We run contract warehouses and build and look after our own handling equipment. We want a wheeled dual-arm humanoid robot that moves totes and picks goods in aisles laid out for people.

1. Volume: 50 robots a year.
2. Each hand lifts 5 kg anywhere within its reach, which is at least 650 mm from shoulder to tool face. Both hands together carry a 10 kg tote.
3. Totes measure 600 x 400 mm and have a rim all round. They stand on floor stacks straight ahead of the robot, with rims 0.9 to 1.2 m above the floor, and are lifted by the two sides that lie 600 mm apart.
4. Our other hand tools have the ISO 9409-1-31.5-4-M5 flange and must fit.
5. An elbow can move clear of racking while its hand stays still. Hands reach 350 mm beyond either side of the base without the base turning.
6. Base no larger than 700 x 800 mm; standing height no more than 1,800 mm with arms down; mass no more than 190 kg.
7. Travels at 1.3 m/s on level concrete, and crosses 8 mm sills and 3 degree ramps.
8. Runs on 48 V with a mean draw of 490 W, for 3.5 hours a charge. It charges at contacts on a dock.
9. Works indoors at 5 to 30 °C. Dust, packaging scraps and the odd spill must not reach the electrics.
10. People share the aisles: stop functions to PL d. Limbs hold their load when power fails, and staff can free a limb by hand even with a flat battery.
11. Build cost: aim for 60,000 euros each.

The maker is a general machine builder with its own machining, sheet metal, welding and assembly. Its suppliers cover casting, forging, plastics moulding and forming, printing, extrusion, coating, rubber, electronics and standard drive parts.

## Design

**Getting over the stack**

The tote stack decides the layout. The base needs room for battery, wheels and electrics, and I draw it 630 wide and 720 long. A 400 mm deep tote standing just ahead of it has its centre about 570 mm in front of the wheel axle.

The hands go under the side rims and point inward, so each wrist stands some 270 mm outboard of its shoulder. With a wrist that bends 90 degrees the forearm can't splay outward. Two 300 mm links then put the wrist at most 300 + √(300² − 270²) = 430 mm ahead of the shoulder.

A lifting column would therefore have to stand at least 140 mm ahead of the axle, and keep the whole upper body there while driving. A leg of two links, 380 and 420 mm, moves the hip forward to 220 mm for picking and back again for travel. It costs three large joints, but I take it. It folds into a slot in the deck, with the knee to the rear.

For a rim at 0.9 m the hip comes down to about 780 mm. For 1.2 m the leg is nearly straight.

**What each axis must hold**

My mass estimate is 104 kg for the base, 12 each for shank and thigh, 16 for hip, torso and head, and 21 for both arms.

- Knee, at the lowest pick: (16 × 0.35 + 21 × 0.55 + 10 × 0.70 + 12 × 0.1) × 9.81 = 250 N m. I choose a size 32 drive, 270 N m rated and 600 peak. The ankle gets the same.
- Hip: both loaded arms straight forward ask 2 × 72 = 144 N m. Size 28 gives 180 rated, 400 peak.
- Shoulder: 5 kg at 0.80 m is 39 N m, and the arm's own weight brings it to about 72. Size 20 gives 64 rated and 120 peak, so full stretch is for short spells only. With a tote held close it is under 40.
- Elbow: the payload at 0.50 m takes 25 of 39 N m. Wrist: at 0.20 m it takes 10 of 14. The arm's own weight beyond each joint comes on top and must be worked out before release; where the sum passes the rating, a larger drive goes in.
- Waist: 64 rated, 120 peak. Upright, it only accelerates the load.

Six axes would place a hand, but would fix the elbow with it. Seven let the elbow swing clear of a rack. The waist turns 90 degrees each way for side picking, and the head pans and tilts on two bought servos.

**One joint, eighteen times**

At 50 robots a year, 900 drives are the largest cost I can influence. Complete joint modules would be simpler to buy, but I'd pay a second maker's margin on each and take whatever outside shape they have. I buy reducers, frameless motors, brakes and ring boards, and turn the aluminium housings here, all to one pattern. Sizes 17 and 20 even share their shaft and cable tube. The leg has cycloidal reducers, since sills send shocks through it; waist and arms have strain wave units.

The steel rotor shaft is hollow, and a ground stainless tube through it turns with the output. The cable trunk runs inside that tube and only twists.

Each pitch joint drives one cheek of a fork, and a ball bearing carries the other. That bearing floats 0.5 mm axially, so the reducer's crossed rollers alone locate the fork and nothing is strained when the housing warms.

At ankle and knee, eight M8 screws on an 84 mm circle pass the 600 N m peak: 1.8 kN each. On faces kept free of paint, with a friction of 0.15, 16 kN of preload per screw holds 2.4 kN. It puts about 230 MPa under each head, and 6061-T6 yields at about 275. In the arms, the drive cheek's torque enters the yoke through two 6 mm dowels 30 mm apart: 120 / 0.03 = 4 kN each, or 83 MPa against the 8 mm cheek, under a third of that yield. They are reamed in line, so that pair stays together.

The waist's own gear bearing is small for a leaning torso. A thin 90 x 106 crossed roller bearing sits on the stem more than 50 mm below it, and the two share the tilt as radial forces.

**Structure**

Shank cheeks, thigh frames, brackets and hooks are milled from 6061-T6. Castings would save metal, but their patterns won't pay back at this volume. The torso frame is two 6 mm plates doweled to four milled blocks. The base is a 10 mm steel plate with two 70 mm deep keels under the leg, where the ankle's moment arrives; laser cutting makes it cheap, and its weight is welcome low down.

**Six wheels on an uneven floor**

Omnidirectional wheels need three or four drives and put small rollers against every sill. Two 160 mm drive wheels and four casters cost less. Six wheels on a rigid plate would leave the drive wheels hanging over a dip, so on each side a milled rocker joins drive wheel and rear caster. Its pivot lies 110 mm behind the wheel and 195 mm ahead of the trailing caster's contact, which gives the wheel 64 % of the load. An 8 mm sill under the drive wheel turns the rocker about 2.4 degrees against the base; rubber stops allow about 3.3.

**Covers**

Moulds for this many different covers would swallow the cost aim. I sinter most of them in PA12 and paint them, which also permits deep screw wells and undercuts. The two deck halves are large and shallow, so they are vacuum formed in ABS over a simple tool, with 3 degrees of draft. Skirts are rolled 1.5 mm steel.

The leg's slot is open from above, so scraps and spills will fall in. A welded well on a foam seal walls it off from the electrics and drains through the chassis. Its two cable grommets are still open round the leads, and so are the ankle drive's plug windows inside it; both need seals.

**Power, cables and stopping**

Electronics, brakes and sensors take 262 W, or 291 with converter loss; I allow 200 W for motors. Nine tenths of a 48 V, 40 Ah battery lasts 1,920 × 0.9 / 490 = 3.5 hours. It lies across the rear, against the forward reach. Two 60 mm fans draw air past the electrics; at half their free flow, 180 W warms it by about 10 K.

The trunk is 6 mm across in the leg and 4 mm in the arms, and runs from drive to drive with keyed plugs between them.

Two safety scanners and three stop buttons feed a safety controller, which drops drive torque and both contactors. Every leg, waist and arm joint has a brake that closes without power. A selector and a hold-to-run button, with their own small battery, free one limb at a time and short its motor windings so that it sinks slowly.

**Building and servicing it**

Drives are built on the bench. The chassis gets its wheels, trays and electrics, then the top plate with its well. The leg goes in from above as one unit, followed by waist, torso frame, covers and head. Each arm is built outward from the shoulder. The battery slides in from the left with that side's skirt and bands off, and the deck closes the base. The torso's shells come off again with the arms in place.

**Check against the brief**

1. 50 a year: met by processes without hard tooling, apart from the deck's forming tools.
2. Reach: met, 761 mm to the tool face on the force sensor. 10 kg tote: not shown. On estimated masses the knee has only 20 N m to spare; it must be worked out again with weighed parts and the heavier shoulders that follow, and above 270 N m it needs a larger drive. 5 kg anywhere: missed as a continuous rating, since a stretched shoulder needs 72 N m against 64. With loads far out, ankle, knee, hip and waist also pass their rated torque. Two poses pass even the peak, and the controller must bar them: the torso level with both loaded arms out to one side, and the whole body stretched forward. Both drives in each shoulder must be rated above 72 N m, which adds weight above the knee. For leg and waist, the controller must limit the mean torque.
3. Totes at 0.9 to 1.2 m: met straight ahead. With the waist turned, a tote's near edge still lies over the deck, so it can't go onto a floor stack beside the base.
4. Tool flange: met, on the force sensor.
5. Elbow: met by the seventh axis. Side reach: met, about 440 mm for both hands at shoulder height with the waist turned.
6. Base: met, 634 x 722 mm over corner lights and charging contacts. Height: met, about 1,610 mm, or 1,640 with the head tilted up. Mass: 165 kg estimated, to be weighed.
7. Speed: met by gearing, 1.5 m/s. Sills and ramps: the rocker's travel suffices, since a 3 degree ramp asks 3 × 235 / 345 = 2.0 degrees of it; tyre grip is to be tested.
8. 48 V: met. 490 W and 3.5 hours: open, since the motors' 200 W is a guess and nothing is left for battery ageing. Their mean is to be tested, and the battery needs more capacity in reserve. Dock contacts: fitted at the front.
9. Temperature: to be tested. Spills: missed until the well's grommets and the ankle drive's plug windows are sealed, then to be tested. Dust: missed, since the fans draw unfiltered air past the electrics. The wheel wells it comes from, the gap between chassis and skirts and the slits between slot walls and deck must be closed toward the electrics, and new inlets given filter mats; the flow left has to be measured.
10. Holding brakes: met by design, each sized for 1.3 times its joint's peak torque. Hand release: likewise, but for the leg only once the torso can be slung. PL d: to be calculated for each stop function, from scanner or button to drive and brake, and then validated. Stopping distance, which I expect near 1 m: to be tested.
11. Not costed, so the 60,000 euros stay open until all parts and work are priced. Printed covers, laser-cut steel, two driven wheels and the shared joint pattern serve it.

The weakest spot is balance: the joints can carry the centre of mass past the wheels, so standing up depends on the controller and its tilt sensor. The safety controller must watch the leg's angles to PL d, taking both arms as stretched and loaded, and stop the joints before the robot can tip; that needs safe encoder inputs. Hand release bypasses that stop, even with a full battery, so the torso needs an eye on each side of the head, and must hang in a sling from both whenever a leg joint is freed.

The model that follows doesn't show these changes yet. All of them must be in before a robot is released to you.

design.py (build123d, millimetres) builds the pieces and their assembly, and ends with product, the parts list, where each made piece names the folder of its shop programs. Its other words: bodies: what moves as one, the first standing still; joins: how the copies of a body hold; joints: a tree, each at 0 in the pose drawn; stops: copies that meet at the end of a range; couples: gears, screws, belts and cables; rolls: how it runs on the floor; cables: drawn only; order: each copy with the way it comes from, and how far; show: about six seconds of the product at work; along: threaded on before the wire is fixed; yearly: how many are made in a year; spec: the ratings, loads, sizes and flows of such a product; drives: what moves each axis; tools: tool points with their payload; tolerances: datums, sizes and fits that matter, by piece. Part 1 of 5:

FILE: design.py
"""Wheeled humanoid: a mobile base, a folding leg, a turning torso, two seven-axis arms and a pan-and-tilt head."""

import math
from bisect import bisect
from collections import defaultdict
from contextlib import contextmanager
from dataclasses import dataclass
from functools import cache
from itertools import accumulate

from build123d import *


# ---------------------------------------------------------------- skeleton (x right, y forward, z up)
ANKLE_Y, ANKLE_Z = 73, 230
SHANK, THIGH = 380, 420
TORSO_Z = 9  # the torso's datum, over the hip axis
SHOULDER_X, SHOULDER_Z = 242, 315  # where A1 and A2 cross, from that datum
UPPER_ARM, FOREARM = 300, 300
TILT_Z = 488  # the head's tilt axis, from that datum
SHANK_LEAN, THIGH_LEAN, HEAD_BOW = 38, 36, 22
ARM_POSE = {"right": (-37, 38, 42, 42, -24, 70, -8), "left": (-37, 35, 44, 42, -24, 71, -6)}  # A1 to A7
ARM_RANGE = (170, 120, 170, 120, 170, 90, 175)
ARM_SPEED = (98, 98, 100, 130, 140, 180, 180)

# ---------------------------------------------------------------- shop sizes
PITCH = {2.5: 0.45, 3: 0.5, 4: 0.7, 5: 0.8, 6: 1.0, 8: 1.25}
CLEAR = {2.5: 2.9, 3: 3.4, 4: 4.5, 5: 5.5, 6: 6.6, 8: 9}
CAP_HEAD = {2.5: 4.5, 3: 5.5, 4: 7, 5: 8.5, 6: 10, 8: 13}
LOW_HEAD = {3: (5.7, 1.65), 4: (7.6, 2.2), 5: (9.5, 2.75), 6: (10.5, 3.3)}
BEARINGS = {6803: (17, 26, 5), 6804: (20, 32, 7), 6805: (25, 37, 7), 9008: (90, 106, 8)}  # 9008: thin crossed rollers
PLAY, BOND, TIGHT, LEAD = 0.05, 0.06, 0.01, 0.5  # pilot play, bond gap and bearing grip on the diameter; lead-in chamfer
DOWEL, DOWEL_L, BIG_DOWEL, BIG_DOWEL_L = 4, 10, 6, 16
CLOSE = 0.03  # the gap of a bonded seat that must run true
PRESS = 0.02  # a dowel's hole is this much under size where it is pressed in
SLIP = 0.02  # and this much over where a piece slides onto it beside a pilot or a second dowel
TAPPING_PILOT, TAPPING_CLEAR, WELL = 2.4, 3.3, 6.4
SEAM = 0.6


@dataclass(frozen=True)
class Drive:
    """A joint drive on its own z axis: the output face is z = 0, and all else lies below it"""

    size: int
    ratio: int
    rated: int
    peak: int
    od: int  # the reducer's flange
    nose: int  # its crossed roller bearing
    nose_l: int
    gear_l: int
    out: int  # the output flange, its bolt circle, thread and screws
    out_pcd: int
    out_m: int
    out_n: int
    mount_pcd: int
    mount_m: int
    mount_l: int
    body: int
    stator: int
    stack: int
    brake: int
    tie_pcd: int
    tie_m: int
    length: int
    grams: tuple  # reducer, stator, magnet ring, brake, drive board
    hollow: bool = False  # an arm's gear round the wide bore of the leg's drives

    name = property(lambda d: f"{d.size}{'H' * d.hollow}")
    leg = property(lambda d: d.size > 20)
    wide = property(lambda d: d.leg or d.hollow)
    bearing = property(lambda d: 6805 if d.wide else 6803)
    idler = property(lambda d: 6805 if d.leg else 6804)
    stub_bore = property(lambda d: BEARINGS[d.idler][0] - 5)
    journal = property(lambda d: BEARINGS[d.bearing][0])
    hub = property(lambda d: d.journal - 1)
    magnet_seat = property(lambda d: d.journal + 3)
    race = property(lambda d: BEARINGS[d.bearing][1] - 2.6)  # a shoulder of this bore touches the outer ring only
    seal = property(lambda d: (37, 5) if d.wide else (25, 3))
    tube = property(lambda d: 18 if d.wide else 12)
    pilot = property(lambda d: 34 if d.wide else 24)
    flange = property(lambda d: {28: 8, 32: 6.5}[d.size] if d.leg else 5)  # the housing's, which the mounting screws pass
    floor = property(lambda d: 6 if d.leg else 4)
    board_m = property(lambda d: 3 if d.leg else 2.5)
    z_flange = property(lambda d: -d.gear_l - d.flange)
    z_wall = property(lambda d: -d.gear_l - (13 if d.wide else 9))
    z_rear = property(lambda d: d.z_wall - d.stack - 0.5)  # the rear bearing's inner face
    z_end = property(lambda d: d.z_rear - SPIGOT)
    z_plate = property(lambda d: d.z_end - BEARINGS[d.bearing][2])
    z_brake = property(lambda d: d.z_plate - d.brake)
    z_board = property(lambda d: d.z_brake - BOARD_POST)
    z_shaft = property(lambda d: d.z_brake - 3)  # the rotor shaft's rear end
    z_tube = property(lambda d: d.z_board - 0.4)  # the cable tube's
    z_floor = property(lambda d: d.floor - d.length)  # inside the cup
    trunk = property(lambda d: LEG_TRUNK if d.wide else ARM_TRUNK)
    sockets = property(lambda d: (XT60, LEG_SIGNALS) if d.leg else (XT30, ARM_SIGNALS))
    port = property(lambda d: 19 if d.leg else 13)  # the windows to those sockets in an idler cup's side; a plug passes their bushes
    port_spread = property(lambda d: 18 if d.leg else 22)
    port_angles = property(lambda d: (180 - d.port_spread, 180 + d.port_spread))
    z_port = property(lambda d: d.z_floor + d.port / 2 + 0.2)
    rim = property(lambda d: d.stator / 2 - 1)  # from the axis to the sockets' mouths
    inlet_d = property(lambda d: 16 if d.wide else 11)  # the hole in an end cup's floor for the lead that is soldered on behind it
    inlet = property(lambda d: (d.inlet_d - d.stator) / 2 + 0.5)  # its y
    anchor = property(lambda d: 18 if d.wide else 12)  # from the axis to the soldered end of the lead that leaves through the tube
    lead_hole = property(lambda d: 8 if d.leg else 6)
    disc = property(lambda d: d.stator - 2 * d.lead_hole - 3)  # the brake's, clear of the motor's leads
    lead_r = property(lambda d: (d.stator - d.lead_hole) / 2 - 1.5)
    z_cam = property(lambda d: -d.gear_l + 3)

    def outputs(self, z=0):
        return circle(self.out_pcd, self.out_n, 180 / self.out_n, z)

    def dowel(self, z=0):
        return [(0, self.out_pcd / 2, z)]

    def mounts(self, z=0):
        return circle(self.mount_pcd, 8, 22.5, z) if self.leg else circle(self.mount_pcd, 6, 0, z)

    def holds(self, z=0):
        return circle(self.mount_pcd, 2, 90, z)

    def ties(self, z=0):
        return circle(self.tie_pcd, 4, 45, z)

    def posts(self, z=0):
        return circle(self.stator - 9, 3, 0, z)

    def leads(self, z=0):
        return [(*polar(self.lead_r, LEAD_ANGLE), z)]


SPIGOT, BOARD_POST, BOARD_T, LEAD_ANGLE = 2, 5, 1.6, 60
CAM_L, TUBE_SEAL_L, TUBE_BUSH_L, TUBE_SHOULDER = 10, 3, 10, -1
BUSH_PLAY = 0.1  # round the cable tube, once pressing has closed the bush's bore by its whole interference
IDLER_FLOAT = 0.5  # between an idler bearing and its seat's floor: the reducer's bearing alone locates the fork
LEG_TRUNK, ARM_TRUNK, COAX, USB_LEAD, BUS_LEAD, BUTTON_LEAD = 6, 4, 2, 2.8, 3, 2.5  # over the braid; their cores are listed above "cables"
XT30, XT60 = (10, 10.3, 5.3), (16, 15.6, 8.2)  # depth, width and height of the two-pole sockets for 48 V: 15 A and 30 A
ARM_SIGNALS, LEG_SIGNALS = (7, 10, 5), (7, 16, 5)  # and of those for 24 V and signals: 8 and 14 poles in two rows, 2 mm pitch, 3 A
LINE_PLUGS = {"Arm line plug": (21, *XT30[1:]), "Arm signal plug": (18, 10.6, 5.8), "Leg line plug": (34, *XT60[1:]), "Leg signal plug": (18, 16.6, 5.8)}  # mated
PORT_BUSHES = {11: 4, 13: 5, 16: 4, 19: 7, 20: 14}  # hole: length
D14 = Drive(14, 100, 14, 28, 70, 57, 16, 26, 50, 42, 4, 4, 64, 3, 20, 59, 45, 13, 9, 51, 3, 83, (330, 75, 13, 55, 20))
D17 = Drive(17, 120, 39, 55, 80, 66, 18, 28, 58, 48, 5, 4, 73, 3, 20, 67, 52, 15, 12, 59, 3, 89, (470, 115, 40, 95, 26))
D20 = Drive(20, 160, 64, 120, 90, 75, 19, 28, 64, 54, 5, 4, 83, 4, 20, 76, 60, 15, 12, 68, 3, 89, (680, 165, 60, 130, 32))
D20H = Drive(20, 160, 64, 120, 90, 75, 19, 28, 64, 54, 5, 4, 83, 4, 20, 76, 60, 15, 12, 68, 3, 99, (640, 165, 35, 120, 36), hollow=True)
D28 = Drive(28, 160, 180, 400, 120, 100, 24, 46, 86, 70, 6, 8, 111, 5, 40, 102, 84, 28, 17, 92, 4, 135, (2400, 620, 230, 450, 70))
D32 = Drive(32, 160, 270, 600, 142, 118, 16, 50, 100, 84, 8, 8, 130, 6, 50, 118, 94, 36, 18, 106, 5, 149, (3800, 1000, 380, 680, 85))

# ---------------------------------------------------------------- base
BASE_W, BASE_L, CORNER_R, BOW_R = 630, 720, 150, 1800
CORNER_X = BASE_W / 2 - CORNER_R
BOW = math.degrees(math.asin(CORNER_X / (BOW_R - CORNER_R)))
CORNER_Y = BASE_L / 2 - BOW_R + (BOW_R - CORNER_R) * math.cos(math.radians(BOW))
SKIRT_Z, BAND_Z, GAP_Z, DECK_Z, DECK_TOP, RIDGE_TOP = 25, 206, 263, 305, 366, 377
SKIRT_T, PLATE_T, BAND_T, DECK_T, RIB_W, RIB_INSET = 1.5, 3, 3, 3, 33, 27
BAND_X, BAND_Y, LIGHT_H, LIGHT_LIP = 170, 155, 10, 2
CAMERA, CAMERA_Z, CAMERA_SCREWS = (90, 25, 25), 236, 45
SLOT, SLOT_WALL_ROOM = 215, 1.5  # its walls end so far under the formed deck's trimmed edge
RIDGE = (137, 150)  # where the ridge's top ends, and its foot
PIT = (208, -200, 218)  # the leg's opening in the top plate: width, rear and front
WELL_T, WELL_FOOT, WELL_ENDS = 1.5, 135.5, (-6, 165)  # the well under it, whose end walls stay 25 off the shank
WELL_SEAL, WELL_HOLE, WELL_HOLES, DRAIN, DRAINS = (10, 5), 24, [(-20, 152), (20, 152)], 10, [(0, 30), (0, 130)]  # its foam strip, cable holes and drains
BRIDGE_Y, DOME_Y = 260, 308
GAP_WALL, WALL_HOLE, WALL_HOLE_Z = (252, 255, 62), 10, 325  # half width, half length and corner cut; its cable holes
BASE_FAN, BASE_FAN_SCREWS, VENT, VENT_X, VENT_Z = (60, 25), 50, 54, 150, 332  # a fan in one end of each of those walls, behind the deck's rim, and its opening
DECK_POSTS = [(x, y) for x in (221, -221) for y in (-115, 210)]
BRIDGE_POSTS, REAR_POST = [(70, 310), (-70, 310)], (0, -300)
ANTENNA_X, ANTENNA_Y, ANTENNA_PLATE = 287, (-85, 58), (60, 68, 1.5)
DECK_STOP, ISOLATOR, ISOLATOR_EARS, BLANK, BLANK_HOLE = (258, -262), (79, -314), 21, (-79, -314), 16
RELEASE_Y, SELECTOR_Y, RELEASE_Z, RELEASE_POCKET = -73, -105, 233, (66, 33, 12)  # the brake release, sunk in the right side's band
SCANNER, SCANNER_HOOD = (80, 52, 25), (46, 36, 34, 50)  # its body under the deck; its hood in the gap, and how far that stands from the wall
GUARD = (134, 38, -235)  # width, height and place of the plate behind the leg
CHASSIS_Z, CHASSIS_T = 132, 10
KEEL_X, KEEL = 40, (600, 70, 8)
WHEEL_D, WHEEL_W, WHEEL_X = 160, 50, 228
WHEEL_Z = WHEEL_D / 2
ROCKER_X, ROCKER_T, PIVOT_Y, PIVOT_Z, WHEEL_WELL = 205, 20, -110, 57, 80
TAIL_Y, TAIL_Z, ARM_T, ARM_SCREWS = -208, 94, 10, (-197, -152)  # the rocker's tail, and the arm on it that carries a rear caster
NOSE_Y, NOSE_Z, BUFFER = 92, 102, (12, 8)  # the pad on the rocker's nose, and the rubber buffers over it and over the arm
ROCKING = (-3.25, 3.3)  # enough for a 10 mm sill, or the foot and crest of a 4 degree ramp
CLEVIS_FOOT, CLEVIS_SCREWS = (86, 11), [(x, PIVOT_Y) for x in (35, -35)]


@dataclass(frozen=True)
class Caster:
    """A bought swivel caster, and its place on the right"""

    x: int
    y: int
    wheel: int
    tread: int
    trail: int
    height: int
    plate: int
    plate_t: int
    race: int
    holes: int
    m: int


FRONT_CASTER = Caster(180, 265, 100, 32, 30, CHASSIS_Z - CHASSIS_T, 84, 4, 60, 64, 8)
REAR_CASTER = Caster(180, -280, 75, 25, 25, TAIL_Z, 70, 3, 50, 52, 6)
BATTERY, BATTERY_Y, BATTERY_FEET, POLE_Z = (460, 150, 86), -213, [(x, y) for x in (244, -244) for y in (27, 63)], 55
TRAY_X, TRAY_W, TRAY_Y, TRAY_Z, TRAY_FOOT, TRAY_T = 197, 166, (-85, 179), 175, 23, 3
TRAY_FEET = [(x, y) for x in (-67, 67) for y in (TRAY_Y[0] - 15, TRAY_Y[1] + 15)]
POWER_BOARD, POWER_BOARD_Y, TORSO_BOARD, TORSO_BOARD_Z, STANDOFF = (130, 90), 122, (120, 60), 234, 8
POWER_PLUGS = dict(battery=(32, -27), contactors=(47, 27), leg=(-53, 20), wheels=(-53, -20), converter_24=(-2, 10), converter_12=(-2, -10))
CONTACTOR_PEG = (POWER_PLUGS["contactors"][0] + 4.1, POWER_PLUGS["contactors"][1] - 4.2)  # keys that socket
TORSO_PLUGS = dict(waist=(-2, -22), signals=(-13.5, 12), buses=(-48.5, 19.5), right=(27, 24), left=(-27, 24), head=(0, 24), buttons=(33, -18), loops=(31, -25.5),
                   lamps=(52, -4), fan=(-52, -4), camera_in=(-32, -22), camera_out=(-43, -22))
CHARGER_SCREWS, CHARGER_Z, CHARGER_NOSE = [(20, 315), (-20, 315)], 88, (76, 26)
UNITS = {  # bought boxes: size, place, grams and name
    "Computer": ((140, 130, 55), (-TRAY_X, -10, TRAY_Z), 1600, "fanless industrial PC 12 V 65 W with four terminated CAN FD ports"),
    "Vision computer": ((110, 100, 50), (-TRAY_X, 120, TRAY_Z), 900, "AI vision module 12 V 60 W with radio and USB device port"),
    "Wheel controller": ((140, 80, 35), (TRAY_X, -36, TRAY_Z), 700,
                         "two-axis servo controller 48 V 2 x 30 A with two-channel STO, chopper, separately fed brake outputs and a brake release input"),
    "Safety controller": ((100, 45, 70), (TRAY_X, 42, TRAY_Z), 350, "two-channel safety controller 24 V 5 W, PL d, with timed outputs and tilt sensor"),
    "Brake relay": ((34, 26, 45), (247, 230, CHASSIS_Z), 110, "safety relay, two force-guided 6 A contacts in series, a coil 24 V 0.5 W to each, with feedback contacts"),
    "Release battery": ((80, 28, 70), (-66, -307, CHASSIS_Z), 240, "LiFePO4 standby battery 24 V 0.6 Ah with charger, protection, thermistor and 3 A fuse"),
    "Converter 24 V": ((100, 56, 30), (70, 250, CHASSIS_Z), 520, "DC-DC converter 48 V to 24 V 300 W"),
    "Converter 12 V": ((100, 56, 30), (-70, 250, CHASSIS_Z), 520, "DC-DC converter 48 V to 12 V 300 W"),
    "Contactor A": ((40, 34, 52), (110, 298, CHASSIS_Z), 190, "DC contactor 100 A, coil 24 V 3 W, with precharge"),
    "Contactor B": ((40, 34, 52), (-110, 298, CHASSIS_Z), 190, "DC contactor 100 A, coil 24 V 3 W"),
    "Main fuse": ((56, 24, 26), (55, -108, CHASSIS_Z), 70, "fuse 60 A 58 V in holder"),
    "Fuse block 24 V": ((56, 30, 34), (180, 255, CHASSIS_Z), 90, "blade fuse block 32 V, five ways: 5 A, 2 A, 2 A, 1 A, 1 A"),
    "Fuse block 12 V": ((56, 30, 34), (-180, 255, CHASSIS_Z), 90, "blade fuse block 32 V, five ways: 10 A, 10 A, 2 A, 2 A, 1 A"),
    "Braking resistor": ((70, 36, 22), (-55, -108, CHASSIS_Z), 160, "braking resistor 5 ohm 200 W"),
}

# ---------------------------------------------------------------- leg
CHEEK_IN, CHEEK_OUT, CHEEK_FLOOR, ANKLE_R, KNEE_R = 75, 99, 87, 85, 79
LID_T, LID_INSET, LEDGE = 3, 9, 9
LID_SCREWS = (60, 200, 340)  # along the shank
SPACERS, SPACER_D, SPACER_PILOT = [(-48, 255), (-48, 185), (36, 112)], 30, 16
SHANK_PLUG_Z, CHEEK_HOLE = 112, (4, 370)  # the trunk's plugs under the lid; the small hole in each cheek's rear edge
SHANK_WINDOW, SHANK_LIGHT, THIGH_LIGHT = (86, 103, 151), (70, 10, 215), (150, 12, 150)
FRAME_IN, FRAME_OUT, FORK_IN, FORK_OUT, JOG = 59, 69, 68, 78, (322, 342)
PEDESTAL_R, PEDESTAL_T, PEDESTAL_SCREWS, PEDESTAL_DOWEL = 72, 12, range(-60, 61, 24), 48
THIGH_X, HIP_R, THIGH_EDGE, THIGH_WALL, THIGH_SEAM, FRAME_INSET = 72, 71, 7, 3, 234, 9
THIGH_FLARE = [(72, 264), (81, 318), (95, 375), (103, 425), (108, 500)]
THIGH_TAPER = math.degrees(math.asin((KNEE_R - HIP_R) / THIGH))
RIBS, RIB, RIB_SCREW, LINER_SCREWS = (112, 262), (104, 12), 38, (40, -40)
THIGH_SCREWS = [(0, 150), (0, 190), (28, 292), (-28, 292)]
PANEL, PANEL_Z = (114, 208, 1.5), 128
SCOOP, SCOOP_SCREWS = (113, 76), (17, 90)  # below the hip axis, at the back and at the front; the two screws in front
THIGH_CLIPS, KNEE_SCREW, PRY_HOLE = (218, 249), (62, 11), (5, 242)  # below the panel, into each frame's rear edge; above it, on the seam
DRUM_D, DRUM_L, STEM_D, STEM_LOW, STEM_FLOOR, STEM_TOP = 138, 133, 93, 43.5, 69, 142
STEM_SCREWS, STEM_DOWELS, STEM_PORT = [(x, y) for x in (-12, 7) for y in (-29, 29)], [(-4, 0), (8, 0)], (20, -25)
DRUM_PORT, WAIST_BEARING_Z = (24, -32), 108  # like the stem's port, a diameter and its place
NOTCH, NOTCH_LAND, NOTCH_SCREWS = (80, -36, 6.5), 54.5, [(35.5, -52), (-35.5, -52)]  # over the hip's sockets: width, inner end and its corners
WAIST_D, WAIST_BORE, WAIST_LOW, WAIST_T, WAIST_SCREW_Z = 112, BEARINGS[9008][1] + 0.02, 94, 7, 101
WAIST_SCREWS, WAIST_PORT = (60, 90, 120, 240, 270, 300), 285
WAIST_PILOT = 42
WAIST_Z = STEM_TOP - D20H.z_flange

# ---------------------------------------------------------------- torso and head (from the torso's datum)
TORSO_X, TORSO_WALL = 145, 2.5
TORSO_OUTLINES = {  # y: half outline as (x, z, corner radius), from the bottom up
    -72: [(92, 84, 10), (108, 132, 8), (100, 166, 6), (106, 240, 6), (126, 270, 10), (126, 333, 8), (104, 334, 4), (70, 337, 4)],
    -65: [(104, 77, 16), (119, 130, 12), (110, 163, 8), (118, 243, 8), (138, 272, 14), (138, 359, 10), (106, 360, 6), (72, 364, 6)],
    -42: [(116, 71, 24), (127, 128, 20), (123, 156, 20), (134, 246, 20), (145, 275, 24), (145, 378, 12), (108, 379, 10), (76, 384, 10)],
    46: [(116, 71, 24), (127, 128, 20), (123, 156, 20), (134, 246, 20), (145, 275, 24), (145, 378, 12), (108, 379, 10), (76, 384, 10)],
    80: [(110, 74, 20), (121, 130, 16), (117, 160, 14), (127, 244, 14), (138, 272, 18), (138, 362, 12), (106, 363, 8), (72, 367, 8)],
    92: [(98, 84, 14), (108, 132, 10), (102, 166, 8), (110, 240, 8), (124, 270, 12), (124, 337, 10), (104, 338, 4), (70, 341, 4)],
}
BACK, FLANK_REAR, FLANK_FRONT, CHEST = -72, -42, 46, 92
ARCH, ARCH_Y = ((92, 60), (74, 170)), -8
YOKE = [(66, 263, 18), (92, 315, 60), (116, 400, 0)]
COLLAR = [(42, 350, 8), (66, 400, 0)]
BUTTONS_X, BUTTONS_Z, PORT_Z, BUTTON_RECESS = 28, 289, 268, 0.8
BUTTON_WALL, YOKE_RIB_X, YOKE_RIB_T = 4.5, 50, 5  # behind the buttons; the ribs stand on the rear chest plate
COLLAR_STEPS, LEGEND = ((11, 2.4), (23, 1.2)), (27, 56)  # width and height of each terrace round the collar; radius and half angle
STOP_HOLE, POWER_HOLE, ISOLATOR_HOLE, SMA_HOLE, LEGEND_T = 22.3, 19.3, 30.3, 6.5, 0.8  # IEC 60947-5-1 panel holes; SMA bulkhead
FLANK_WINDOW, CHEST_INSET, CHEST_LIGHT = ((116, 168), (125, 243), 6), 8, (64, 12, 292)
LENS_SOCKET_Y, LED_D, LED_L = (-44, 77), 3, 5  # in the back and in the chest
RING_D, RING_BORE, A1_X = 114, 93, 160
CHEST_Y, CHEST_T, BLOCK_T, NECK_PLATE_Z, NECK_PLATE_T = 46, 6, 16, 336, 12
BLOCK_Z = WAIST_Z + WAIST_T
BLOCK_X = A1_X + D20.z_flange
CHEST_SCREWS = dict(waist=[(x, BLOCK_Z + BLOCK_T / 2) for x in (-42, 0, 42)], shoulder=[(BLOCK_X - BLOCK_T / 2, SHOULDER_Z + z) for z in (-34, 34)],
                    neck=[(x, NECK_PLATE_Z - NECK_PLATE_T / 2) for x in (-61, 61)])
CHEST_DOWELS = dict(waist=[(x, BLOCK_Z + BLOCK_T / 2) for x in (-21, 21)], shoulder=[(BLOCK_X - BLOCK_T / 2, SHOULDER_Z + z) for z in (-45, 10)],
                    neck=[(x, NECK_PLATE_Z - NECK_PLATE_T / 2) for x in (-52, 52)])
CHEST_PIN_HOLE = 4.1  # a chest plate slips over the dowels of four blocks at once
PLATE_PIN_ZONE, BLOCK_PIN_ZONE = 0.08, 0.04  # how truly those holes lie
BLOCK_DOWEL = (0, -D20H.out_pcd / 2, BLOCK_Z)  # clocks the waist block on the housing
FLANK_Y, FLANK_SCREW_Z, FLANK_X, TAB_X = 20, (251, 112), (134, 123), (BLOCK_X + 3, 120)
YOKE_SCREWS, COLLAR_SCREWS, SADDLE_TOP, COLLAR_TOP = [(63, 0), (-63, 0)], [(0, 38), (0, -38)], 384, 386
PAN_BORE, PAN_SPIGOT, PAN_LEAD, POST_GROOVE = 16, 22, (-20, 0), (8, 18)  # the head's cable rises on the pan axis, and leaves the post by a groove
PAN_D, PAN_H, PAN_FLANGE, PAN_PCD, FOOT_D, FOOT_T, FOOT_PCD = 56, 23, 6, 44, 62, 5, 54
POST_SCREWS = [(16.5, 0), (-16.5, 0)]
POST, POST_TOP, TILT_SERVO = (45, 42), TILT_Z - 11, (44, 34, 58)
FOOT_Z, SERVO_Z = NECK_PLATE_Z + PAN_H + PAN_FLANGE, TILT_Z - 42
HEAD = [(-66, -80, 80, -58, 66, (2.7, 3.4), -8), (-12, -82, 82, -60, 69, (2.7, 3.4), -8), (25, -87, 87, -66, 77, (3, 3.8), -8), (58, -89, 89, -67, 80, (3.6, 4.2), -8),
        (88, -87, 87, -65, 79, (4, 4.4), -8)]
HEAD_ENDS = dict(start=(46, "dome"), end=(9, "flat"))
HEAD_WALL, HEAD_SEAM, NECK_SLOT, FACE, FACE_Z = 2.5, 68, (48, -10, 75), (146, 118, 30, 3), 6
HEAD_WELLS, CHIN_SCREWS, HORN_X, HORN_PCD, BRACKET_Y = (58, 21), (47, 58, -52), 25, 22, 59

# ---------------------------------------------------------------- arms (links along x, pitch axes along z)
SKIN, FORK_T, YOKE_X, YOKE_T, TAIL, TAIL_SCREW, TAIL_DOWEL, FLANGE_T = 2, 8, 76, 12, 23, 5.5, 15, 8
YOKE_H = {17: 35, 14: 30}  # half height, by the size of the roll drive
IDLER_SCREWS = {17: (TAIL_SCREW, 16), 14: (TAIL_SCREW,)}  # the pairs that clamp an idler cheek to its yoke, likewise
CAP_END, CAP_SCREWS, SLEEVE_SCREWS = 92, [(65, 15), (65, -15)], [(0, -20), (20, 0)]
CAP_TAIL = [(74, 37.2), (CAP_END, 27.4)]  # the line that blunts the thin edge on each side of an elbow cap's tail
CHEEK_SLOT, DIVE_X = (48, 12, YOKE_X - 30), 65  # the trunk's slot in a drive cheek, and where it dives to the roll axis
LINE_PLUG_X, LINE_PLUG_Z = 43, 5.6  # its plugs in that slot, from the cheek's inner face
FORK_SCOOP = [(-60, 106, 50), (0, 60, 200), (60, 106, 50)]  # y, how far it reaches, radius
UPPER_SEAM, FORE_SEAM = 175, 170
CUFF_SEAM, CUFF_HOLE, NECK_SEAM, NECK_HOLE, PIN_HOLE = (158, 43.6, 44.6), 164, -72, (-66, 10), 3  # a ring seam and a small hole at each end of the shoulder
WRIST_VENTS = (119, 42, 5)  # along the fork, angle and diameter
FORKS = {  # drive, half gap, cheek radius, the roll drive at its yoke
    "Shoulder": (D20, 45, 33, D17), "Elbow": (D17, 45, 33, D14), "Wrist": (D14, 42, 27, D14),
}
BRACKETS = {  # the drive whose bolt circle it sits on, reach, half width, cover screws
    "Shoulder": (D20, SHOULDER_X - A1_X, 30, [(-60, 23.5), (-60, -23.5)]),
    "Elbow": (D17, 102, 34, [(x, y) for x in (-86, -58) for y in (29.5, -29.5)]),
    "Wrist": (D14, 45, 24, []),
}
SLEEVES = {  # drive, length from its output face, end wall
    "Upper arm": (D17, UPPER_ARM - BRACKETS["Elbow"][1] - YOKE_X - YOKE_T, 9), "Forearm": (D14, FOREARM - 2 * (YOKE_X + YOKE_T), 9), "Wrist": (D14, 92, 8),
}
FORK_ROWS = {  # x, half width, half height, fullness
    "Shoulder": [(-56, 56, 61, 6), (14, 55, 61, 6), (45, 48, 59.5, 5), (70, 45, 57, 4), (92, 44, 52, 3), (125, 43.5, 46.5, 2.3), (UPPER_SEAM - 0.5, 43.5, 43.5, 2)],
    "Elbow": [(-45, 45, 59.5, 7), (16, 45, 59.5, 7), (45, 43, 59, 5.5), (70, 42, 57.5, 4.2), (92, 40.5, 52, 3), (125, 39, 43, 2.3), (FORE_SEAM - 0.5, 38.5, 38.5, 2)],
    "Wrist": [(-35, 35, 57, 6), (14, 35, 57, 6), (44, 36, 56.5, 5.5), (70, 38, 55, 4.5), (92, 38.5, 49, 3), (112, 38.5, 41, 2.2),
              (FOREARM - FORE_SEAM - 0.5, 38.5, 38.5, 2)],
}
BARREL_ROWS = {
    "Shoulder": [(A1_X + 2.5 - SHOULDER_X, 44, 44, 2), (-64, 44, 44, 2), (-50, 44.5, 46, 2.2), (-36, 46, 58, 3.2), (-20, 49, 70, 5.5), (-4, 51, 76, 8), (51, 51, 76, 8)],
    "Elbow": [(UPPER_SEAM + 0.5 - UPPER_ARM, 43.5, 43.5, 2), (-90, 42.5, 43, 2), (-66, 42.5, 44, 2.1), (-50, 42.5, 47, 2.4), (-34, 43, 60, 3.6), (-18, 43.5, 71, 6),
              (-3, 44, 76, 8), (44, 44, 76, 8)],
}
WRIST_D, WRIST_CAP, WRIST_BARREL = 78, (82, -46, -30), 76
FLANGE_X = BRACKETS["Wrist"][1] + SLEEVES["Wrist"][1]
SENSOR_D, SENSOR_L, SENSOR_TURN = 60, 24, 22.5
TOOL_PCD, TOOL_PILOT, TOOL_REGISTER, TOOL_PIN = 31.5, 20, (40, 6), 5  # ISO 9409-1-31.5-4-M5
HOOK, HOOK_T, HOOK_LOW, HOOK_LIP = (82, 70), 9, -31, 6
HOOK_PILOT, HOOK_PIN_ZONE = TOOL_PILOT - 0.06, 0.02  # its pilot, and how truly that and the pin hole lie, which are cut in one set-up
CLIP = (28, 11, 9)


# ================================================================ features
X, Y, Z = Vector(1, 0, 0), Vector(0, 1, 0), Vector(0, 0, 1)
CUT, KEEP, FAR = Mode.SUBTRACT, Mode.INTERSECT, 900


def polar(r, angle):
    return r * math.cos(math.radians(angle)), r * math.sin(math.radians(angle))


def circle(pcd, count, first=0, z=0):
    return [(*polar(pcd / 2, first + 360 * k / count), z) for k in range(count)]


def corners(a, b):
    return [(u * a / 2, v * b / 2) for u in (1, -1) for v in (1, -1)]


def at_x(x, points):
    return [(x, p[0], p[1]) for p in points]


def at_y(y, points):
    return [(p[0], y, p[1]) for p in points]


def at_z(z, points):
    return [(p[0], p[1], z) for p in points]


def both_sides(half):
    return half + [(-p[0], *p[1:]) for p in half[::-1]]


def outline(points):
    """A face through corners (u, v) or (u, v, radius)."""
    spots, arcs = [Vector(p[0], p[1]) for p in points], []
    for k, p in enumerate(points):
        here, r = spots[k], p[2] if len(p) > 2 else 0
        a, b = (spots[k - 1] - here).normalized(), (spots[(k + 1) % len(spots)] - here).normalized()
        half = math.acos(max(-1, min(1, a.dot(b)))) / 2
        arcs.append((here + a * (r / math.tan(half)), here + (a + b).normalized() * (r / math.sin(half) - r), here + b * (r / math.tan(half))) if r else (here,))
    edges = []
    for arc, after in zip(arcs, arcs[1:] + arcs[:1]):
        edges += [Edge.make_three_point_arc(*arc)] if len(arc) > 1 else []
        edges.append(Edge.make_line(arc[-1], after[0]))
    return Face(Wire(edges))


def shrunk(points, by, skip=0):
    """The corners of an anticlockwise outline, moved inward; skip leaves out the ends of an open line."""
    spots, out = [Vector(p[0], p[1]) for p in points], []
    for k, p in list(enumerate(points))[skip:len(points) - skip]:
        a, b = (spots[k] - spots[k - 1]).normalized(), (spots[(k + 1) % len(spots)] - spots[k]).normalized()
        moved = spots[k] + Z.cross(a + b) * (by / (1 + a.dot(b)))
        out.append((moved.X, moved.Y, max(p[2] - by * math.copysign(1, a.cross(b).Z), 1) if p[2] else 0))
    return out


def rect(u0, u1, v0, v1, r=0):
    return outline([(u0, v0, r), (u1, v0, r), (u1, v1, r), (u0, v1, r)])


def hull(a, ra, b, rb):
    """The face round two circles: a link, or a slot."""
    a, b = Vector(*a), Vector(*b)
    along = (b - a).normalized()
    lean = (ra - rb) / (b - a).length
    left, right = (along * lean + Z.cross(along) * (s * math.sqrt(1 - lean * lean)) for s in (1, -1))
    return Face(Wire([Edge.make_three_point_arc(a + left * ra, a - along * ra, a + right * ra), Edge.make_line(a + right * ra, b + right * rb),
                      Edge.make_three_point_arc(b + right * rb, b + along * rb, b + left * rb), Edge.make_line(b + left * rb, a + left * ra)]))


def slot(length, width, u=0, v=0, upright=False):
    du, dv = (0, (length - width) / 2) if upright else ((length - width) / 2, 0)
    return hull((u - du, v - dv), width / 2, (u + du, v + dv), width / 2)


def along_x(face, x0, x1, mode=Mode.ADD):
    """Extrudes a face drawn in (y, z); along_y takes (x, z), and along_z (x, y)."""
    return extrude(Plane.YZ.offset(x0) * face, x1 - x0, dir=X, mode=mode)


def along_y(face, y0, y1, mode=Mode.ADD):
    return extrude(Plane.XZ.offset(-y0) * face, y1 - y0, dir=Y, mode=mode)


def along_z(face, z0, z1, mode=Mode.ADD):
    return extrude(Plane.XY.offset(z0) * face, z1 - z0, dir=Z, mode=mode)


def block(x0, x1, y0, y1, z0, z1, mode=Mode.ADD):
    return along_z(rect(*sorted((x0, x1)), *sorted((y0, y1))), z0, z1, mode)


def turned(profile, at=Plane.XY, mode=Mode.ADD):
    """Revolves corners (diameter, z) or (diameter, z, chamfer) about the plane's normal."""
    spots, points = [Vector(p[0] / 2, p[1]) for p in profile], []
    for k, p in enumerate(profile):
        ways = [(spots[j % len(spots)] - spots[k]).normalized() * p[2] for j in (k - 1, k + 1)] if len(p) > 2 and p[2] else [Vector()]
        points += [tuple(spots[k] + way)[:2] for way in ways]
    return revolve(at * (Plane.XZ * outline(points)), Axis(at.origin, at.z_dir), mode=mode)


def ring(outer, inner, z0, z1, edge=0, at=Plane.XY, mode=Mode.ADD):
    return turned([(inner, z0, edge * bool(inner)), (outer, z0, edge), (outer, z1, edge), (inner, z1, edge * bool(inner))], at, mode)


def sunk(points, way, profile, mode=CUT):
    """One turned shape at each point, its z along way."""
    add([turned(profile, Plane(p, z_dir=way), Mode.PRIVATE) for p in points], mode=mode)


def drill(points, way, d, depth, mode=CUT):
    """Holes that begin at the points; way points out of them."""
    sunk(points, way, [(0, 0), (d, 0), (d, -depth), (0, -depth)], mode)


def bosses(points, way, d, height):
    drill(points, -Vector(way), d, height, Mode.ADD)


def tap(points, way, m, depth):
    """Blind threads, with the tap drill three pitches deeper."""
    core = round(m - PITCH[m] + 0.01, 1) if m > 2.5 else 2.05
    bottom = depth + 3 * PITCH[m]
    sunk(points, way, [(0, 0), (m, 0), (m, -depth), (core, -depth), (core, -bottom), (0, -bottom - 0.18 * core)])


def counterbore(points, way, d, depth, head, seat):
    sunk(points, way, [(0, 0), (head, 0), (head, -seat), (d, -seat), (d, -depth), (0, -depth)])


def countersink(points, way, m, depth):
    head = 2.24 * m + 0.08
    sunk(points, way, [(0, 1), (head, 1), (head, 0), (CLEAR[m], (CLEAR[m] - head) / 2), (CLEAR[m], -depth), (0, -depth)])


def seat(point, way, d, depth, through=False):
    """A bore with a lead-in."""
    sunk([point], way, [(0, 0), (d + 2 * LEAD, 0), (d, -LEAD), *([(d, LEAD - depth), (d + 2 * LEAD, -depth)] if through else [(d, -depth)]), (0, -depth)])


def strip(path, t, r):
    """The section of bent sheet: its middle line runs through path, with inside radius r."""
    ends = [Z.cross(Vector(*b) - Vector(*a)).normalized() for a, b in (path[:2], path[-2:])]
    sides = []
    for s in (1, -1):
        moved = shrunk([(*p[:2], r + t / 2) for p in path], s * t / 2, 1)
        first, last = (tuple(Vector(*p) + n * (s * t / 2))[:2] for p, n in zip((path[0], path[-1]), ends))
        sides.append([first, *moved, last][::s])
    return outline(sides[0] + sides[1])


# ================================================================ sculpted bodies
def cross_section(x, y0, y1, z0, z1, n, mid, half_only):
    """The outline across x: y0 to y1 wide at height mid, z0 to z1 high. n: 2 is an ellipse, 6 nearly square."""
    y, half, edges = (y0 + y1) / 2, (y1 - y0) / 2, []
    for high, power in zip((z1 - mid, z0 - mid), n):
        turns = [k * math.pi / 400 for k in range(401)]
        rise = [abs(math.sin(t)) ** (2 / power) if 0 < k < 400 else 0 for k, t in enumerate(turns)]
        fine = [Vector(x, y + half * math.copysign(abs(math.cos(t)) ** (2 / power), math.cos(t)), mid + high * r) for t, r in zip(turns, rise)]
        run = [0, *accumulate((b - a).length for a, b in zip(fine, fine[1:]))]
        spots = [(bisect(run, s := run[-1] * k / 16) - 1, s) for k in range(1, 16)]
        points = [fine[0], *(fine[i] + (fine[i + 1] - fine[i]) * ((s - run[i]) / (run[i + 1] - run[i])) for i, s in spots), fine[-1]]
        ways = [Vector(0, 0, way * high).normalized() * (run[-1] / 16) for way in (1, -1)]
        edges.append(Edge.make_spline(points, ways, parameters=list(range(17)), scale=False))
        if half_only:
            return Wire([edges[0], Edge.make_line((x, y0, mid), (x, y1, mid))])
    return Wire(edges)


def closing(row, depth, how):
    """Rows that close an end over depth: a "dome", a barrel about "z", or "flat" with an edge of that radius."""
    x, y0, y1, z0, z1, n, mid = row
    y, out = (y0 + y1) / 2, []
    for f in (0.12, 0.2, 0.3, 0.4, 0.5, 0.6, 0.7, 0.8, 0.87, 0.93, 0.97, 0.99, 1):
        fy, fz = {"dome": (f, f), "z": (f, 1 - (1 - f) ** 4 * 0.5), "flat": (1, 1)}[how]
        edge = abs(depth) * (1 - f) * (how == "flat")
        out.append((x + depth * (1 - math.sqrt(1 - f * f)), y + (y0 - y) * fy + edge, y + (y1 - y) * fy - edge, mid + (z0 - mid) * fz + edge,
                    mid + (z1 - mid) * fz - edge, n, mid))
    return out


def even(rows):
    """Rows at even steps, on curves that pass through the given ones and never overshoot them."""
    flat = [(*r[:5], *r[5], r[6]) for r in rows]
    steps = [math.hypot(b[0] - a[0], max(abs(v - u) for u, v in zip(a[1:5], b[1:5]))) for a, b in zip(flat, flat[1:])]
    rates = [[(v - u) / h for u, v in zip(a, b)] for a, b, h in zip(flat, flat[1:], steps)]
    slopes = [rates[0], *([2 * p * q / (p + q) if p * q > 0 else 0 for p, q in zip(a, b)] for a, b in zip(rates, rates[1:])), rates[-1]]
    out, count = [], 24
    for i in range(count):
        s, k = i * sum(steps) / (count - 1), 0
        while k < len(steps) - 1 and s > steps[k]:
            s, k = s - steps[k], k + 1
        t, h = s / steps[k], steps[k]
        r = [(1 + 2 * t) * (1 - t) ** 2 * a + t * (1 - t) ** 2 * h * p + t * t * (3 - 2 * t) * b + t * t * (t - 1) * h * q
             for a, b, p, q in zip(flat[k], flat[k + 1], slopes[k], slopes[k + 1])]
        out.append((*r[:5], (r[5], r[6]), r[7]))
    return out


def body(rows, wall=0, start=None, end=None, half=False, at=Plane.XY):
    """A smooth solid along x through rows (x, y0, y1, z0, z1, n, mid), or with wall the room inside it. half: only what lies above mid."""
    if wall:
        slope = lambda k, i: (rows[min(k + 1, len(rows) - 1)][i] - rows[max(k - 1, 0)][i]) / (rows[min(k + 1, len(rows) - 1)][0] - rows[max(k - 1, 0)][0])
        rows = [(r[0], *(r[i] + wall * math.hypot(1, slope(k, i)) * (1 if i % 2 else -1) for i in range(1, 5)), *r[5:]) for k, r in enumerate(rows)]
    for way, how in ((1, start), (-1, end)):
        first, rest = (rows[0], rows[1:]) if way > 0 else (rows[-1], rows[-2::-1])
        first = (first[0] + way * (wall if how else -bool(wall)), *first[1:])
        rows = ((closing(first, way * (how[0] - wall), how[1]) if how else [first]) + rest)[::way]
    return Solid.make_loft([at * cross_section(*r[:6], r[6] - 0.3 * (half and bool(wall)), half) for r in even(rows)])


def centred(rows):
    return [(x, -y, y, -z, z, (n, n), 0) for x, y, z, n in rows]


# ================================================================ joint drives
def press_seat(number):
    return BEARINGS[number][1] - TIGHT, BEARINGS[number][2]


def make_motor_housing(d):
    seat_d, seat_l = press_seat(d.bearing)
    top, (seal_d, seal_l) = -d.gear_l + SPIGOT, d.seal
    with BuildPart() as part:
        turned([(seal_d, top, LEAD), (d.stator - PLAY, top, LEAD), (d.stator - PLAY, -d.gear_l), (d.od, -d.gear_l, 0.3), (d.od, d.z_flange, 0.3),
                (d.body - PLAY, d.z_flange),
                (d.body - PLAY, d.z_end, LEAD), (d.stator, d.z_end, LEAD), (d.stator, d.z_wall), (seat_d, d.z_wall, LEAD), (seat_d, d.z_wall + seat_l),
                (d.race, d.z_wall + seat_l), (d.race, top - seal_l), (seal_d, top - seal_l)])
        drill(d.mounts(-d.gear_l), Z, CLEAR[d.mount_m], d.flange)
        drill(d.holds(-d.gear_l), Z, d.tie_m, d.flange)
        tap(d.ties(d.z_end), -Z, d.tie_m, 10)
    return part.part


def shaft_profile(d):
    """The rotor shaft's outside from front to rear: seats for cam, front bearing, magnet ring, rear bearing, and brake disc with encoder ring."""
    front, rear = d.z_cam + CAM_L - TUBE_SEAL_L, d.z_shaft
    hub, journal, magnet, step = d.hub + 0.03, d.journal + TIGHT, d.magnet_seat - BOND, d.z_plate - 0.5
    return [(hub, front, LEAD), (hub, d.z_cam), (journal, d.z_cam, 0.2), (journal, d.z_wall), (magnet, d.z_wall, 0.3), (magnet, d.z_rear, 0.3),
            (journal, d.z_rear), (journal, step, 0.2), (hub, step), (hub, rear, LEAD)]


def make_rotor_shaft(d, stock=0):
    """Its rear end is bored for the bush that steadies the cable tube."""
    outside, bush, bore = [(p[0] + 2 * stock, *p[1:]) for p in shaft_profile(d)], d.tube + 1 - stock, d.tube + 0.5
    with BuildPart() as part:
        turned([*outside, (bush, d.z_shaft), (bush, d.z_shaft + TUBE_BUSH_L), (bore, d.z_shaft + TUBE_BUSH_L + LEAD), (bore, outside[0][1])])
    return part.part


def make_bearing_plate(d):
    _, seat_d, seat_l = BEARINGS[d.bearing]
    with BuildPart() as part:
        turned([(seat_d, d.z_rear, LEAD), (d.stator - PLAY, d.z_rear, LEAD), (d.stator - PLAY, d.z_end), (d.body - 0.2, d.z_end, 0.3),
                (d.body - 0.2, d.z_plate + SPIGOT, 0.3),
                (d.stator - PLAY, d.z_plate + SPIGOT), (d.stator - PLAY, d.z_plate, LEAD), (d.race, d.z_plate), (d.race, d.z_rear - seat_l - 0.5),
                (seat_d, d.z_rear - seat_l - 0.5)])
        drill(d.ties(d.z_rear), Z, CLEAR[d.tie_m], 20)
        drill(d.posts(d.z_rear), Z, d.board_m, 20)
        drill(d.leads(d.z_rear), Z, d.lead_hole, 20)
    return part.part


def lead_bush(d):
    return d.lead_hole, BEARINGS[d.bearing][2] + SPIGOT


def make_lead_bush(d):
    """Keeps the motor's leads off the bearing plate; the winding shuts its collar in."""
    hole, length = lead_bush(d)
    with BuildPart() as part:
        turned([(hole - 1.4, 0.6), (hole + 1.5, 0.6), (hole + 1.5, 0), (hole + 0.08, 0), (hole + 0.08, -length, 0.3), (hole - 1.4, -length)])
    return part.part


def make_port_bush(hole):
    """Lines a cable's hole in a cup."""
    with BuildPart() as part:
        ring(hole - BOND, hole - 1.2, -PORT_BUSHES[hole], 0)
    return part.part


def make_end_cup(d, idler=False):
    """Closes the drive. On a pitch joint its hollow stub carries a bearing, whose outer ring floats in an H7 seat in the fork's second cheek."""
    top, back, (stub, _, stub_l) = d.z_plate + SPIGOT, -d.length, BEARINGS[d.idler]
    bore, shoulder = d.stub_bore if idler else d.tube + 2, back - 1 + IDLER_FLOAT
    tail = [(stub + 3, back), (stub + 3, shoulder), (stub + TIGHT, shoulder), (stub + TIGHT, back - 1 - stub_l, LEAD),
            (bore, back - 1 - stub_l, LEAD)] if idler else [(bore, back, LEAD)]
    with BuildPart() as part:
        turned([(d.stator, top, LEAD), (d.body - PLAY, top, 0.3), (d.body - PLAY, back, LEAD), *tail, (bore, back + d.floor, LEAD), (d.stator, back + d.floor)])
        counterbore(d.ties(back), -Z, CLEAR[d.tie_m], 60, CAP_HEAD[d.tie_m] + 0.5, d.tie_m + 0.3)
        if idler:
            for angle in d.port_angles:
                drill([(*polar(d.body / 2, angle), d.z_port)], (*polar(1, angle), 0), d.port, 16)
        else:
            drill([(0, d.inlet, back)], -Z, d.inlet_d, d.floor)
    return part.part


def make_cable_tube(d):
    """Ground: bonded against a shoulder in the reducer's output, it runs in the rotor's seal and bush."""
    with BuildPart() as part:
        ring(d.tube, d.tube - 2, d.z_tube, TUBE_SHOULDER)
    return part.part


def make_tube_guard(d):
    """Rounds the tube's rear mouth for the cable."""
    bore = d.tube - 2
    with BuildPart() as part:
        turned([(bore - 0.8, 0, 0.6), (d.tube + 1, 0), (d.tube + 1, 0.6), (bore - BOND, 0.6), (bore - BOND, 6), (bore - 0.8, 6)])
    return part.part


def cam_d(d):
    return round(0.55 * d.od)


def make_reducer_case(d):
    """The reducer's case, with the outer ring of its crossed roller bearing and its output seal."""
    with BuildPart() as part:
        turned([(d.out + 0.2, -2), (d.nose - PLAY, -2, LEAD), (d.nose - PLAY, -d.nose_l), (d.od, -d.nose_l, LEAD), (d.od, -d.gear_l), (d.stator, -d.gear_l),
                (d.stator, -d.gear_l + SPIGOT + 0.3),
                (cam_d(d) + 2.6, -d.gear_l + SPIGOT + 0.3), (cam_d(d) + 2.6, d.z_cam + 10.8), (d.out + 0.2, d.z_cam + 10.8)])
        drill(d.mounts(-d.nose_l), Z, CLEAR[d.mount_m], d.gear_l)
        counterbore(d.holds(-d.nose_l), Z, CLEAR[d.tie_m], d.gear_l, CAP_HEAD[d.tie_m] + 1, d.gear_l - d.nose_l - hold_grip(d))
    return part.part


def hold_grip(d):
    return 9 if d.leg else 4


def thread_depth(d):
    return 14 if d.leg else 9.5

def make_reducer_output(d):
    """The reducer's flexspline or carrier, with the output flange."""
    with BuildPart() as part:
        turned([(d.tube - 2, SPIGOT, 1), (d.pilot - PLAY, SPIGOT, LEAD), (d.pilot - PLAY, 0), (d.out, 0, LEAD), (d.out, d.z_cam + 11), (cam_d(d) + 2.4, d.z_cam + 11),
                (cam_d(d) + 2.4, d.z_cam),
                (cam_d(d) + 0.4, d.z_cam), (cam_d(d) + 0.4, d.z_cam + 11), (d.tube + CLOSE, d.z_cam + 11, LEAD), (d.tube + CLOSE, TUBE_SHOULDER),
                (d.tube - 2, TUBE_SHOULDER)])
        drill(d.outputs(), Z, d.out_m, thread_depth(d))
        drill(d.dowel(), Z, DOWEL - PRESS, DOWEL_L / 2)
    return part.part


def make_reducer_input(d):
    """The wave generator or eccentric, which is supplied loose."""
    with BuildPart() as part:
        ring(cam_d(d), d.hub, d.z_cam, d.z_cam + CAM_L, 0.3)
    return part.part


def air_gap(d):
    return round(0.6 * d.stator)


def make_stator(d):
    top, low, bore = d.z_wall - 0.5, d.z_wall - d.stack + 0.5, air_gap(d)
    with BuildPart() as part:
        ring(d.stator - BOND, bore, low + 2, top - 2)
        ring(d.stator - 4, bore + 2, low, top)
    return part.part


def make_magnet_ring(d):
    with BuildPart() as part:
        ring(air_gap(d) - 1, d.magnet_seat, d.z_wall - d.stack + 2.5, d.z_wall - 2.5)
    return part.part


def lead_notch(d):
    """Lets the motor's leads pass brake and board."""
    along_z(hull(polar(d.lead_r, LEAD_ANGLE), d.lead_hole / 2 - 0.5, polar(d.stator, LEAD_ANGLE), d.lead_hole / 2 - 0.5), -d.length, d.z_plate, CUT)


def make_brake(d):
    with BuildPart() as part:
        turned([(d.disc + 1, d.z_plate), (d.stator - 1, d.z_plate), (d.stator - 1, d.z_brake), (d.hub + 3, d.z_brake), (d.hub + 3, d.z_plate - 4),
                (d.disc + 1, d.z_plate - 4)])
        bosses(d.posts(d.z_brake), -Z, 5.5, BOARD_POST)
        drill(d.posts(d.z_plate), Z, CLEAR[d.board_m], 40)
        lead_notch(d)
    return part.part


def make_brake_disc(d):
    with BuildPart() as part:
        turned([(d.hub, d.z_plate - 0.5), (d.disc, d.z_plate - 0.5), (d.disc, d.z_plate - 3.7), (d.hub + 2.4, d.z_plate - 3.7),
                (d.hub + 2.4, d.z_plate - 8), (d.hub, d.z_plate - 8)])
    return part.part


def make_motor_encoder_ring(d):
    with BuildPart() as part:
        turned([(d.hub + 0.1, d.z_brake - 0.5), (d.hub + 13, d.z_brake - 0.5), (d.hub + 13, d.z_board + 0.5), (d.hub + 6, d.z_board + 0.5), (d.hub + 6, d.z_brake - 3),
                (d.hub + 0.1, d.z_brake - 3)])
    return part.part


def make_output_encoder_ring(d):
    """Its lip stops on the tube's end."""
    back = d.z_board - BOARD_T + 0.6
    with BuildPart() as part:
        turned([(d.tube + CLOSE, d.z_shaft - 0.8), (d.hub + 5, d.z_shaft - 0.8), (d.hub + 5, d.z_board + 0.4), (d.tube + 2, d.z_board + 0.4), (d.tube + 2, back),
                (d.tube - 1.6, back), (d.tube - 1.6, d.z_tube), (d.tube + CLOSE, d.z_tube)])
    return part.part


def make_drive_board(d):
    """With its power stage and controller, two keyed sockets on its rim, and the potted ends of its soldered leads."""
    back, half = d.z_board - BOARD_T, d.trunk / 2 + 2
    with BuildPart() as part:
        ring(d.stator - 2, d.tube + 3, back, d.z_board)
        for angle, size in [(a, (4, 3, 1)) for a in (22, 38, 82, 98)] + [(320, (7, 7, 1.2))]:
            with Locations(Rot(0, 0, angle) * Pos(d.stator / 2 - 6, 0, back - size[2] / 2)):
                Box(*size)
        for angle, size in zip(d.port_angles, () if d.hollow else d.sockets):
            with Locations(Rot(0, 0, angle) * Pos(d.rim - size[0] / 2, 0, d.z_port)):
                Box(*size)
        block(d.anchor, d.anchor + 3, -half, half, d.z_floor + 0.5, back)
        if not d.leg:
            block(-half, half, d.inlet - half + 1, d.inlet + half - 1, d.z_floor + 0.5, back)
        drill(d.posts(d.z_board), Z, CLEAR[d.board_m], 5)
        lead_notch(d)
    return part.part


def make_tube_bush(d):
    """As supplied, before it is pressed into the rotor shaft."""
    with BuildPart() as part:
        ring(d.tube + 1 + 2 * PRESS, d.tube + BUSH_PLAY + 2 * PRESS, 0, TUBE_BUSH_L)
    return part.part


def make_line_plug(kind):
    """A keyed plug and socket, mated, that join two leads along x."""
    length, wide, high = LINE_PLUGS[kind]
    with BuildPart() as part:
        along_x(rect(-wide / 2, wide / 2, -high / 2, high / 2, 1), -length / 2, length / 2)
    return part.part


def make_washer(outer, inner, thick):
    with BuildPart() as part:
        ring(outer, inner, 0, thick)
    return part.part


def raceway(number, play):
    bore, outer, width = BEARINGS[number]
    land, floor = (bore + share * (outer - bore) + play for share in (0.32, 0.16))
    return [(land, 0), (land, 0.3 * width + play / 2), (floor, 0.3 * width + play / 2), (floor, 0.7 * width - play / 2), (land, 0.7 * width - play / 2), (land, width)]


def make_inner_ring(number):
    bore, _, width = BEARINGS[number]
    with BuildPart() as part:
        turned([(bore, 0), *raceway(number, 0), (bore, width)])
    return part.part


def make_outer_ring(number):
    _, outer, width = BEARINGS[number]
    with BuildPart() as part:
        turned([(outer, 0), *raceway(number, 0.1), (outer, width)])
    return part.part


# ================================================================ standard parts
def make_cap_screw(m, length):
    with BuildPart() as part:
        turned([(0, m), (CAP_HEAD[m], m, 0.1 * m), (CAP_HEAD[m], 0), (m, 0), (m, -length, 0.12 * m), (0, -length)])
        along_z(Face(Wire.make_polygon(circle(0.92 * m, 6))), 0.45 * m, m, CUT)
    return part.part


def make_button_screw(m, length):
    head, high = LOW_HEAD[m]
    with BuildPart() as part:
        turned([(0, high), (0.8 * m, high), (0.9 * head, 0.4 * high), (head, 0.15 * high), (head, 0), (m, 0), (m, -length, 0.12 * m), (0, -length)])
        along_z(Face(Wire.make_polygon(circle(0.7 * m, 6))), 0.3 * high, high, CUT)
    return part.part


def make_countersunk_screw(m, length):
    with BuildPart() as part:
        turned([(0, 0), (2.24 * m, 0), (m, -0.62 * m), (m, -length, 0.1 * m), (0, -length)])
        along_z(Face(Wire.make_polygon(circle(0.7 * m, 6))), -0.4 * m, 0, CUT)
    return part.part


def make_tapping_screw(m, length):
    with BuildPart() as part:
        turned([(0, 2.4), (3.6, 2.4), (5.5, 1.4), (5.5, 0), (m, 0), (m, 2.3 - length), (0.6, -length), (0, -length)])
    return part.part


def make_nut(m, locking=False):
    """ISO 4032, or ISO 10511 with its nylon ring"""
    with BuildPart() as part:
        along_z(Face(Wire.make_polygon(circle(CAP_HEAD[m] / math.cos(math.pi / 6), 6))), 0, 0.8 * m)
        if locking:
            turned([(0, 0), (1.65 * m, 0), (1.65 * m, m + 1, 0.5), (0, m + 1)])
        drill([(0, 0, 0)], -Z, m, 2 * m)
    return part.part


def make_dowel(d, length):
    with BuildPart() as part:
        ring(d, 0, 0, length, 0.4)
    return part.part


def make_standoff(m, length):
    """Hexagon, with a stud below and a thread above."""
    with BuildPart() as part:
        along_z(Face(Wire.make_polygon(circle(11.5 if m == 6 else 6.3, 6))), 0, length)
        ring(m, 0, -stud(m), 0)
        drill([(0, 0, length)], Z, m, 2 * m + 1)
    return part.part


def stud(m):
    return 10 if m == 6 else 5


# ================================================================ arms
def web(joint):
    """Half the thickness of a bracket's ring, on which the drive's flange sits."""
    d, gap = FORKS[joint][:2]
    return gap + d.z_flange


def make_bracket(joint):
    """Bolts to the link before it and holds the joint's drive in its ring"""
    d, h = FORKS[joint][0], web(joint)
    base, reach, wide, covers = BRACKETS[joint]
    back = FLANGE_T - reach
    with BuildPart() as part:
        ring(d.od, 0, -h, h)
        block(-reach, 0, -wide, wide, -h, h)
        fillet([e for e in part.edges().filter_by(Axis.Z) if -d.od / 2 < e.center().X < -1], 9 if covers else 7)
        with BuildPart():
            ring(max(base.out + 6, 2 * math.ceil(math.hypot(wide, h))), 0, -reach, back, at=Plane.YZ)
            block(-FAR, FAR, -wide, wide, -FAR, FAR, KEEP)
        seat((0, 0, h), Z, d.body, 2 * h, through=True)
        tap(d.mounts(h), Z, d.mount_m, 7)
        if covers:
            along_z(rect(back, -d.od / 2 - 2, 13 - wide, wide - 13, 7), -h, h, CUT)
            tap(at_z(h, covers), Z, 3, 6)
            tap(at_z(-h, covers), -Z, 3, 6)
        else:
            along_x(slot(32, 10, 0, -30, upright=True), -reach, back, CUT)
        seat((-reach, 0, 0), -X, base.pilot, FLANGE_T + 0.5 if covers else 3)
        drill(at_x(-reach, base.outputs()), -X, CLEAR[base.out_m], FLANGE_T)
        drill([(-reach, 0, base.out_pcd / 2)], -X, DOWEL + SLIP, FLANGE_T)
    return part.part


def make_sleeve(link):
    """Holds a roll drive by its flange; its closed end repeats the drive's output face"""
    d, length, end = SLEEVES[link]
    with BuildPart() as part:
        turned([(d.body, d.z_flange, LEAD), (d.od, d.z_flange, 0.3), (d.od, d.z_flange - 12, LEAD), (d.body + 5, d.z_flange - 12), (d.body + 5, -length, LEAD),
                (d.pilot - PLAY, -length),
                (d.pilot - PLAY, -length - SPIGOT, LEAD), (20, -length - SPIGOT), (20, end - length), (d.body, end - length)])
        tap(d.mounts(d.z_flange), Z, d.mount_m, 6.5)
        drill(d.outputs(-length), -Z, d.out_m, end)
        drill(d.dowel(-length), -Z, DOWEL - PRESS, DOWEL_L / 2 + 1)
        if link == "Wrist":
            for s in (1, -1):
                tap([(s * (d.body / 2 + 2.5), 0, end / 2 - length)], X * s, 3, 6.5)
            drill([(0, d.inlet - 3, -length)], -Z, d.port, end)
    return part.part


def make_yoke(d):
    """Joins a fork's cheeks, and bolts to a roll drive or a sleeve"""
    wide, high, end = d.out / 2 + 1, YOKE_H[d.size], TAIL - 2
    with BuildPart() as part:
        along_x(outline(both_sides([(end, -high, 2), (wide, -18, 10), (wide, 18, 10), (end, high, 2)])), 0, YOKE_T)
        seat((YOKE_T, 0, 0), X, d.pilot, YOKE_T, through=True)
        drill(at_x(0, d.outputs()), -X, CLEAR[d.out_m], YOKE_T)
        drill([(0, -d.out_pcd / 2, 0)], -X, DOWEL + SLIP, YOKE_T)
        drill(at_x(0, SLEEVE_SCREWS), -X, 3, YOKE_T)
        for s, pairs in ((1, [TAIL_SCREW]), (-1, IDLER_SCREWS[d.size])):
            tap([(YOKE_T / 2, side * y, s * high) for y in pairs for side in (1, -1)], Z * s, 5, 9)
        drill([(YOKE_T / 2, y, high) for y in (TAIL_DOWEL, -TAIL_DOWEL)], Z, BIG_DOWEL - PRESS, BIG_DOWEL_L / 2 + 1)
    return part.part


def cheek_outline(joint, grow=0):
    return [hull((0, 0), FORKS[joint][2] + grow, (YOKE_X - 22, 0), TAIL + 0.5 + grow), rect(0, YOKE_X + YOKE_T + grow, -TAIL - grow, TAIL + grow, 3)]


def tail_holes(joint, y=TAIL_SCREW):
    return [(YOKE_X + YOKE_T / 2, s * y, YOKE_H[FORKS[joint][3].size] + FORK_T) for s in (1, -1)]


def tail_screws(joint, idler):
    return [p for y in IDLER_SCREWS[FORKS[joint][3].size] for p in tail_holes(joint, y)] if idler else tail_holes(joint)
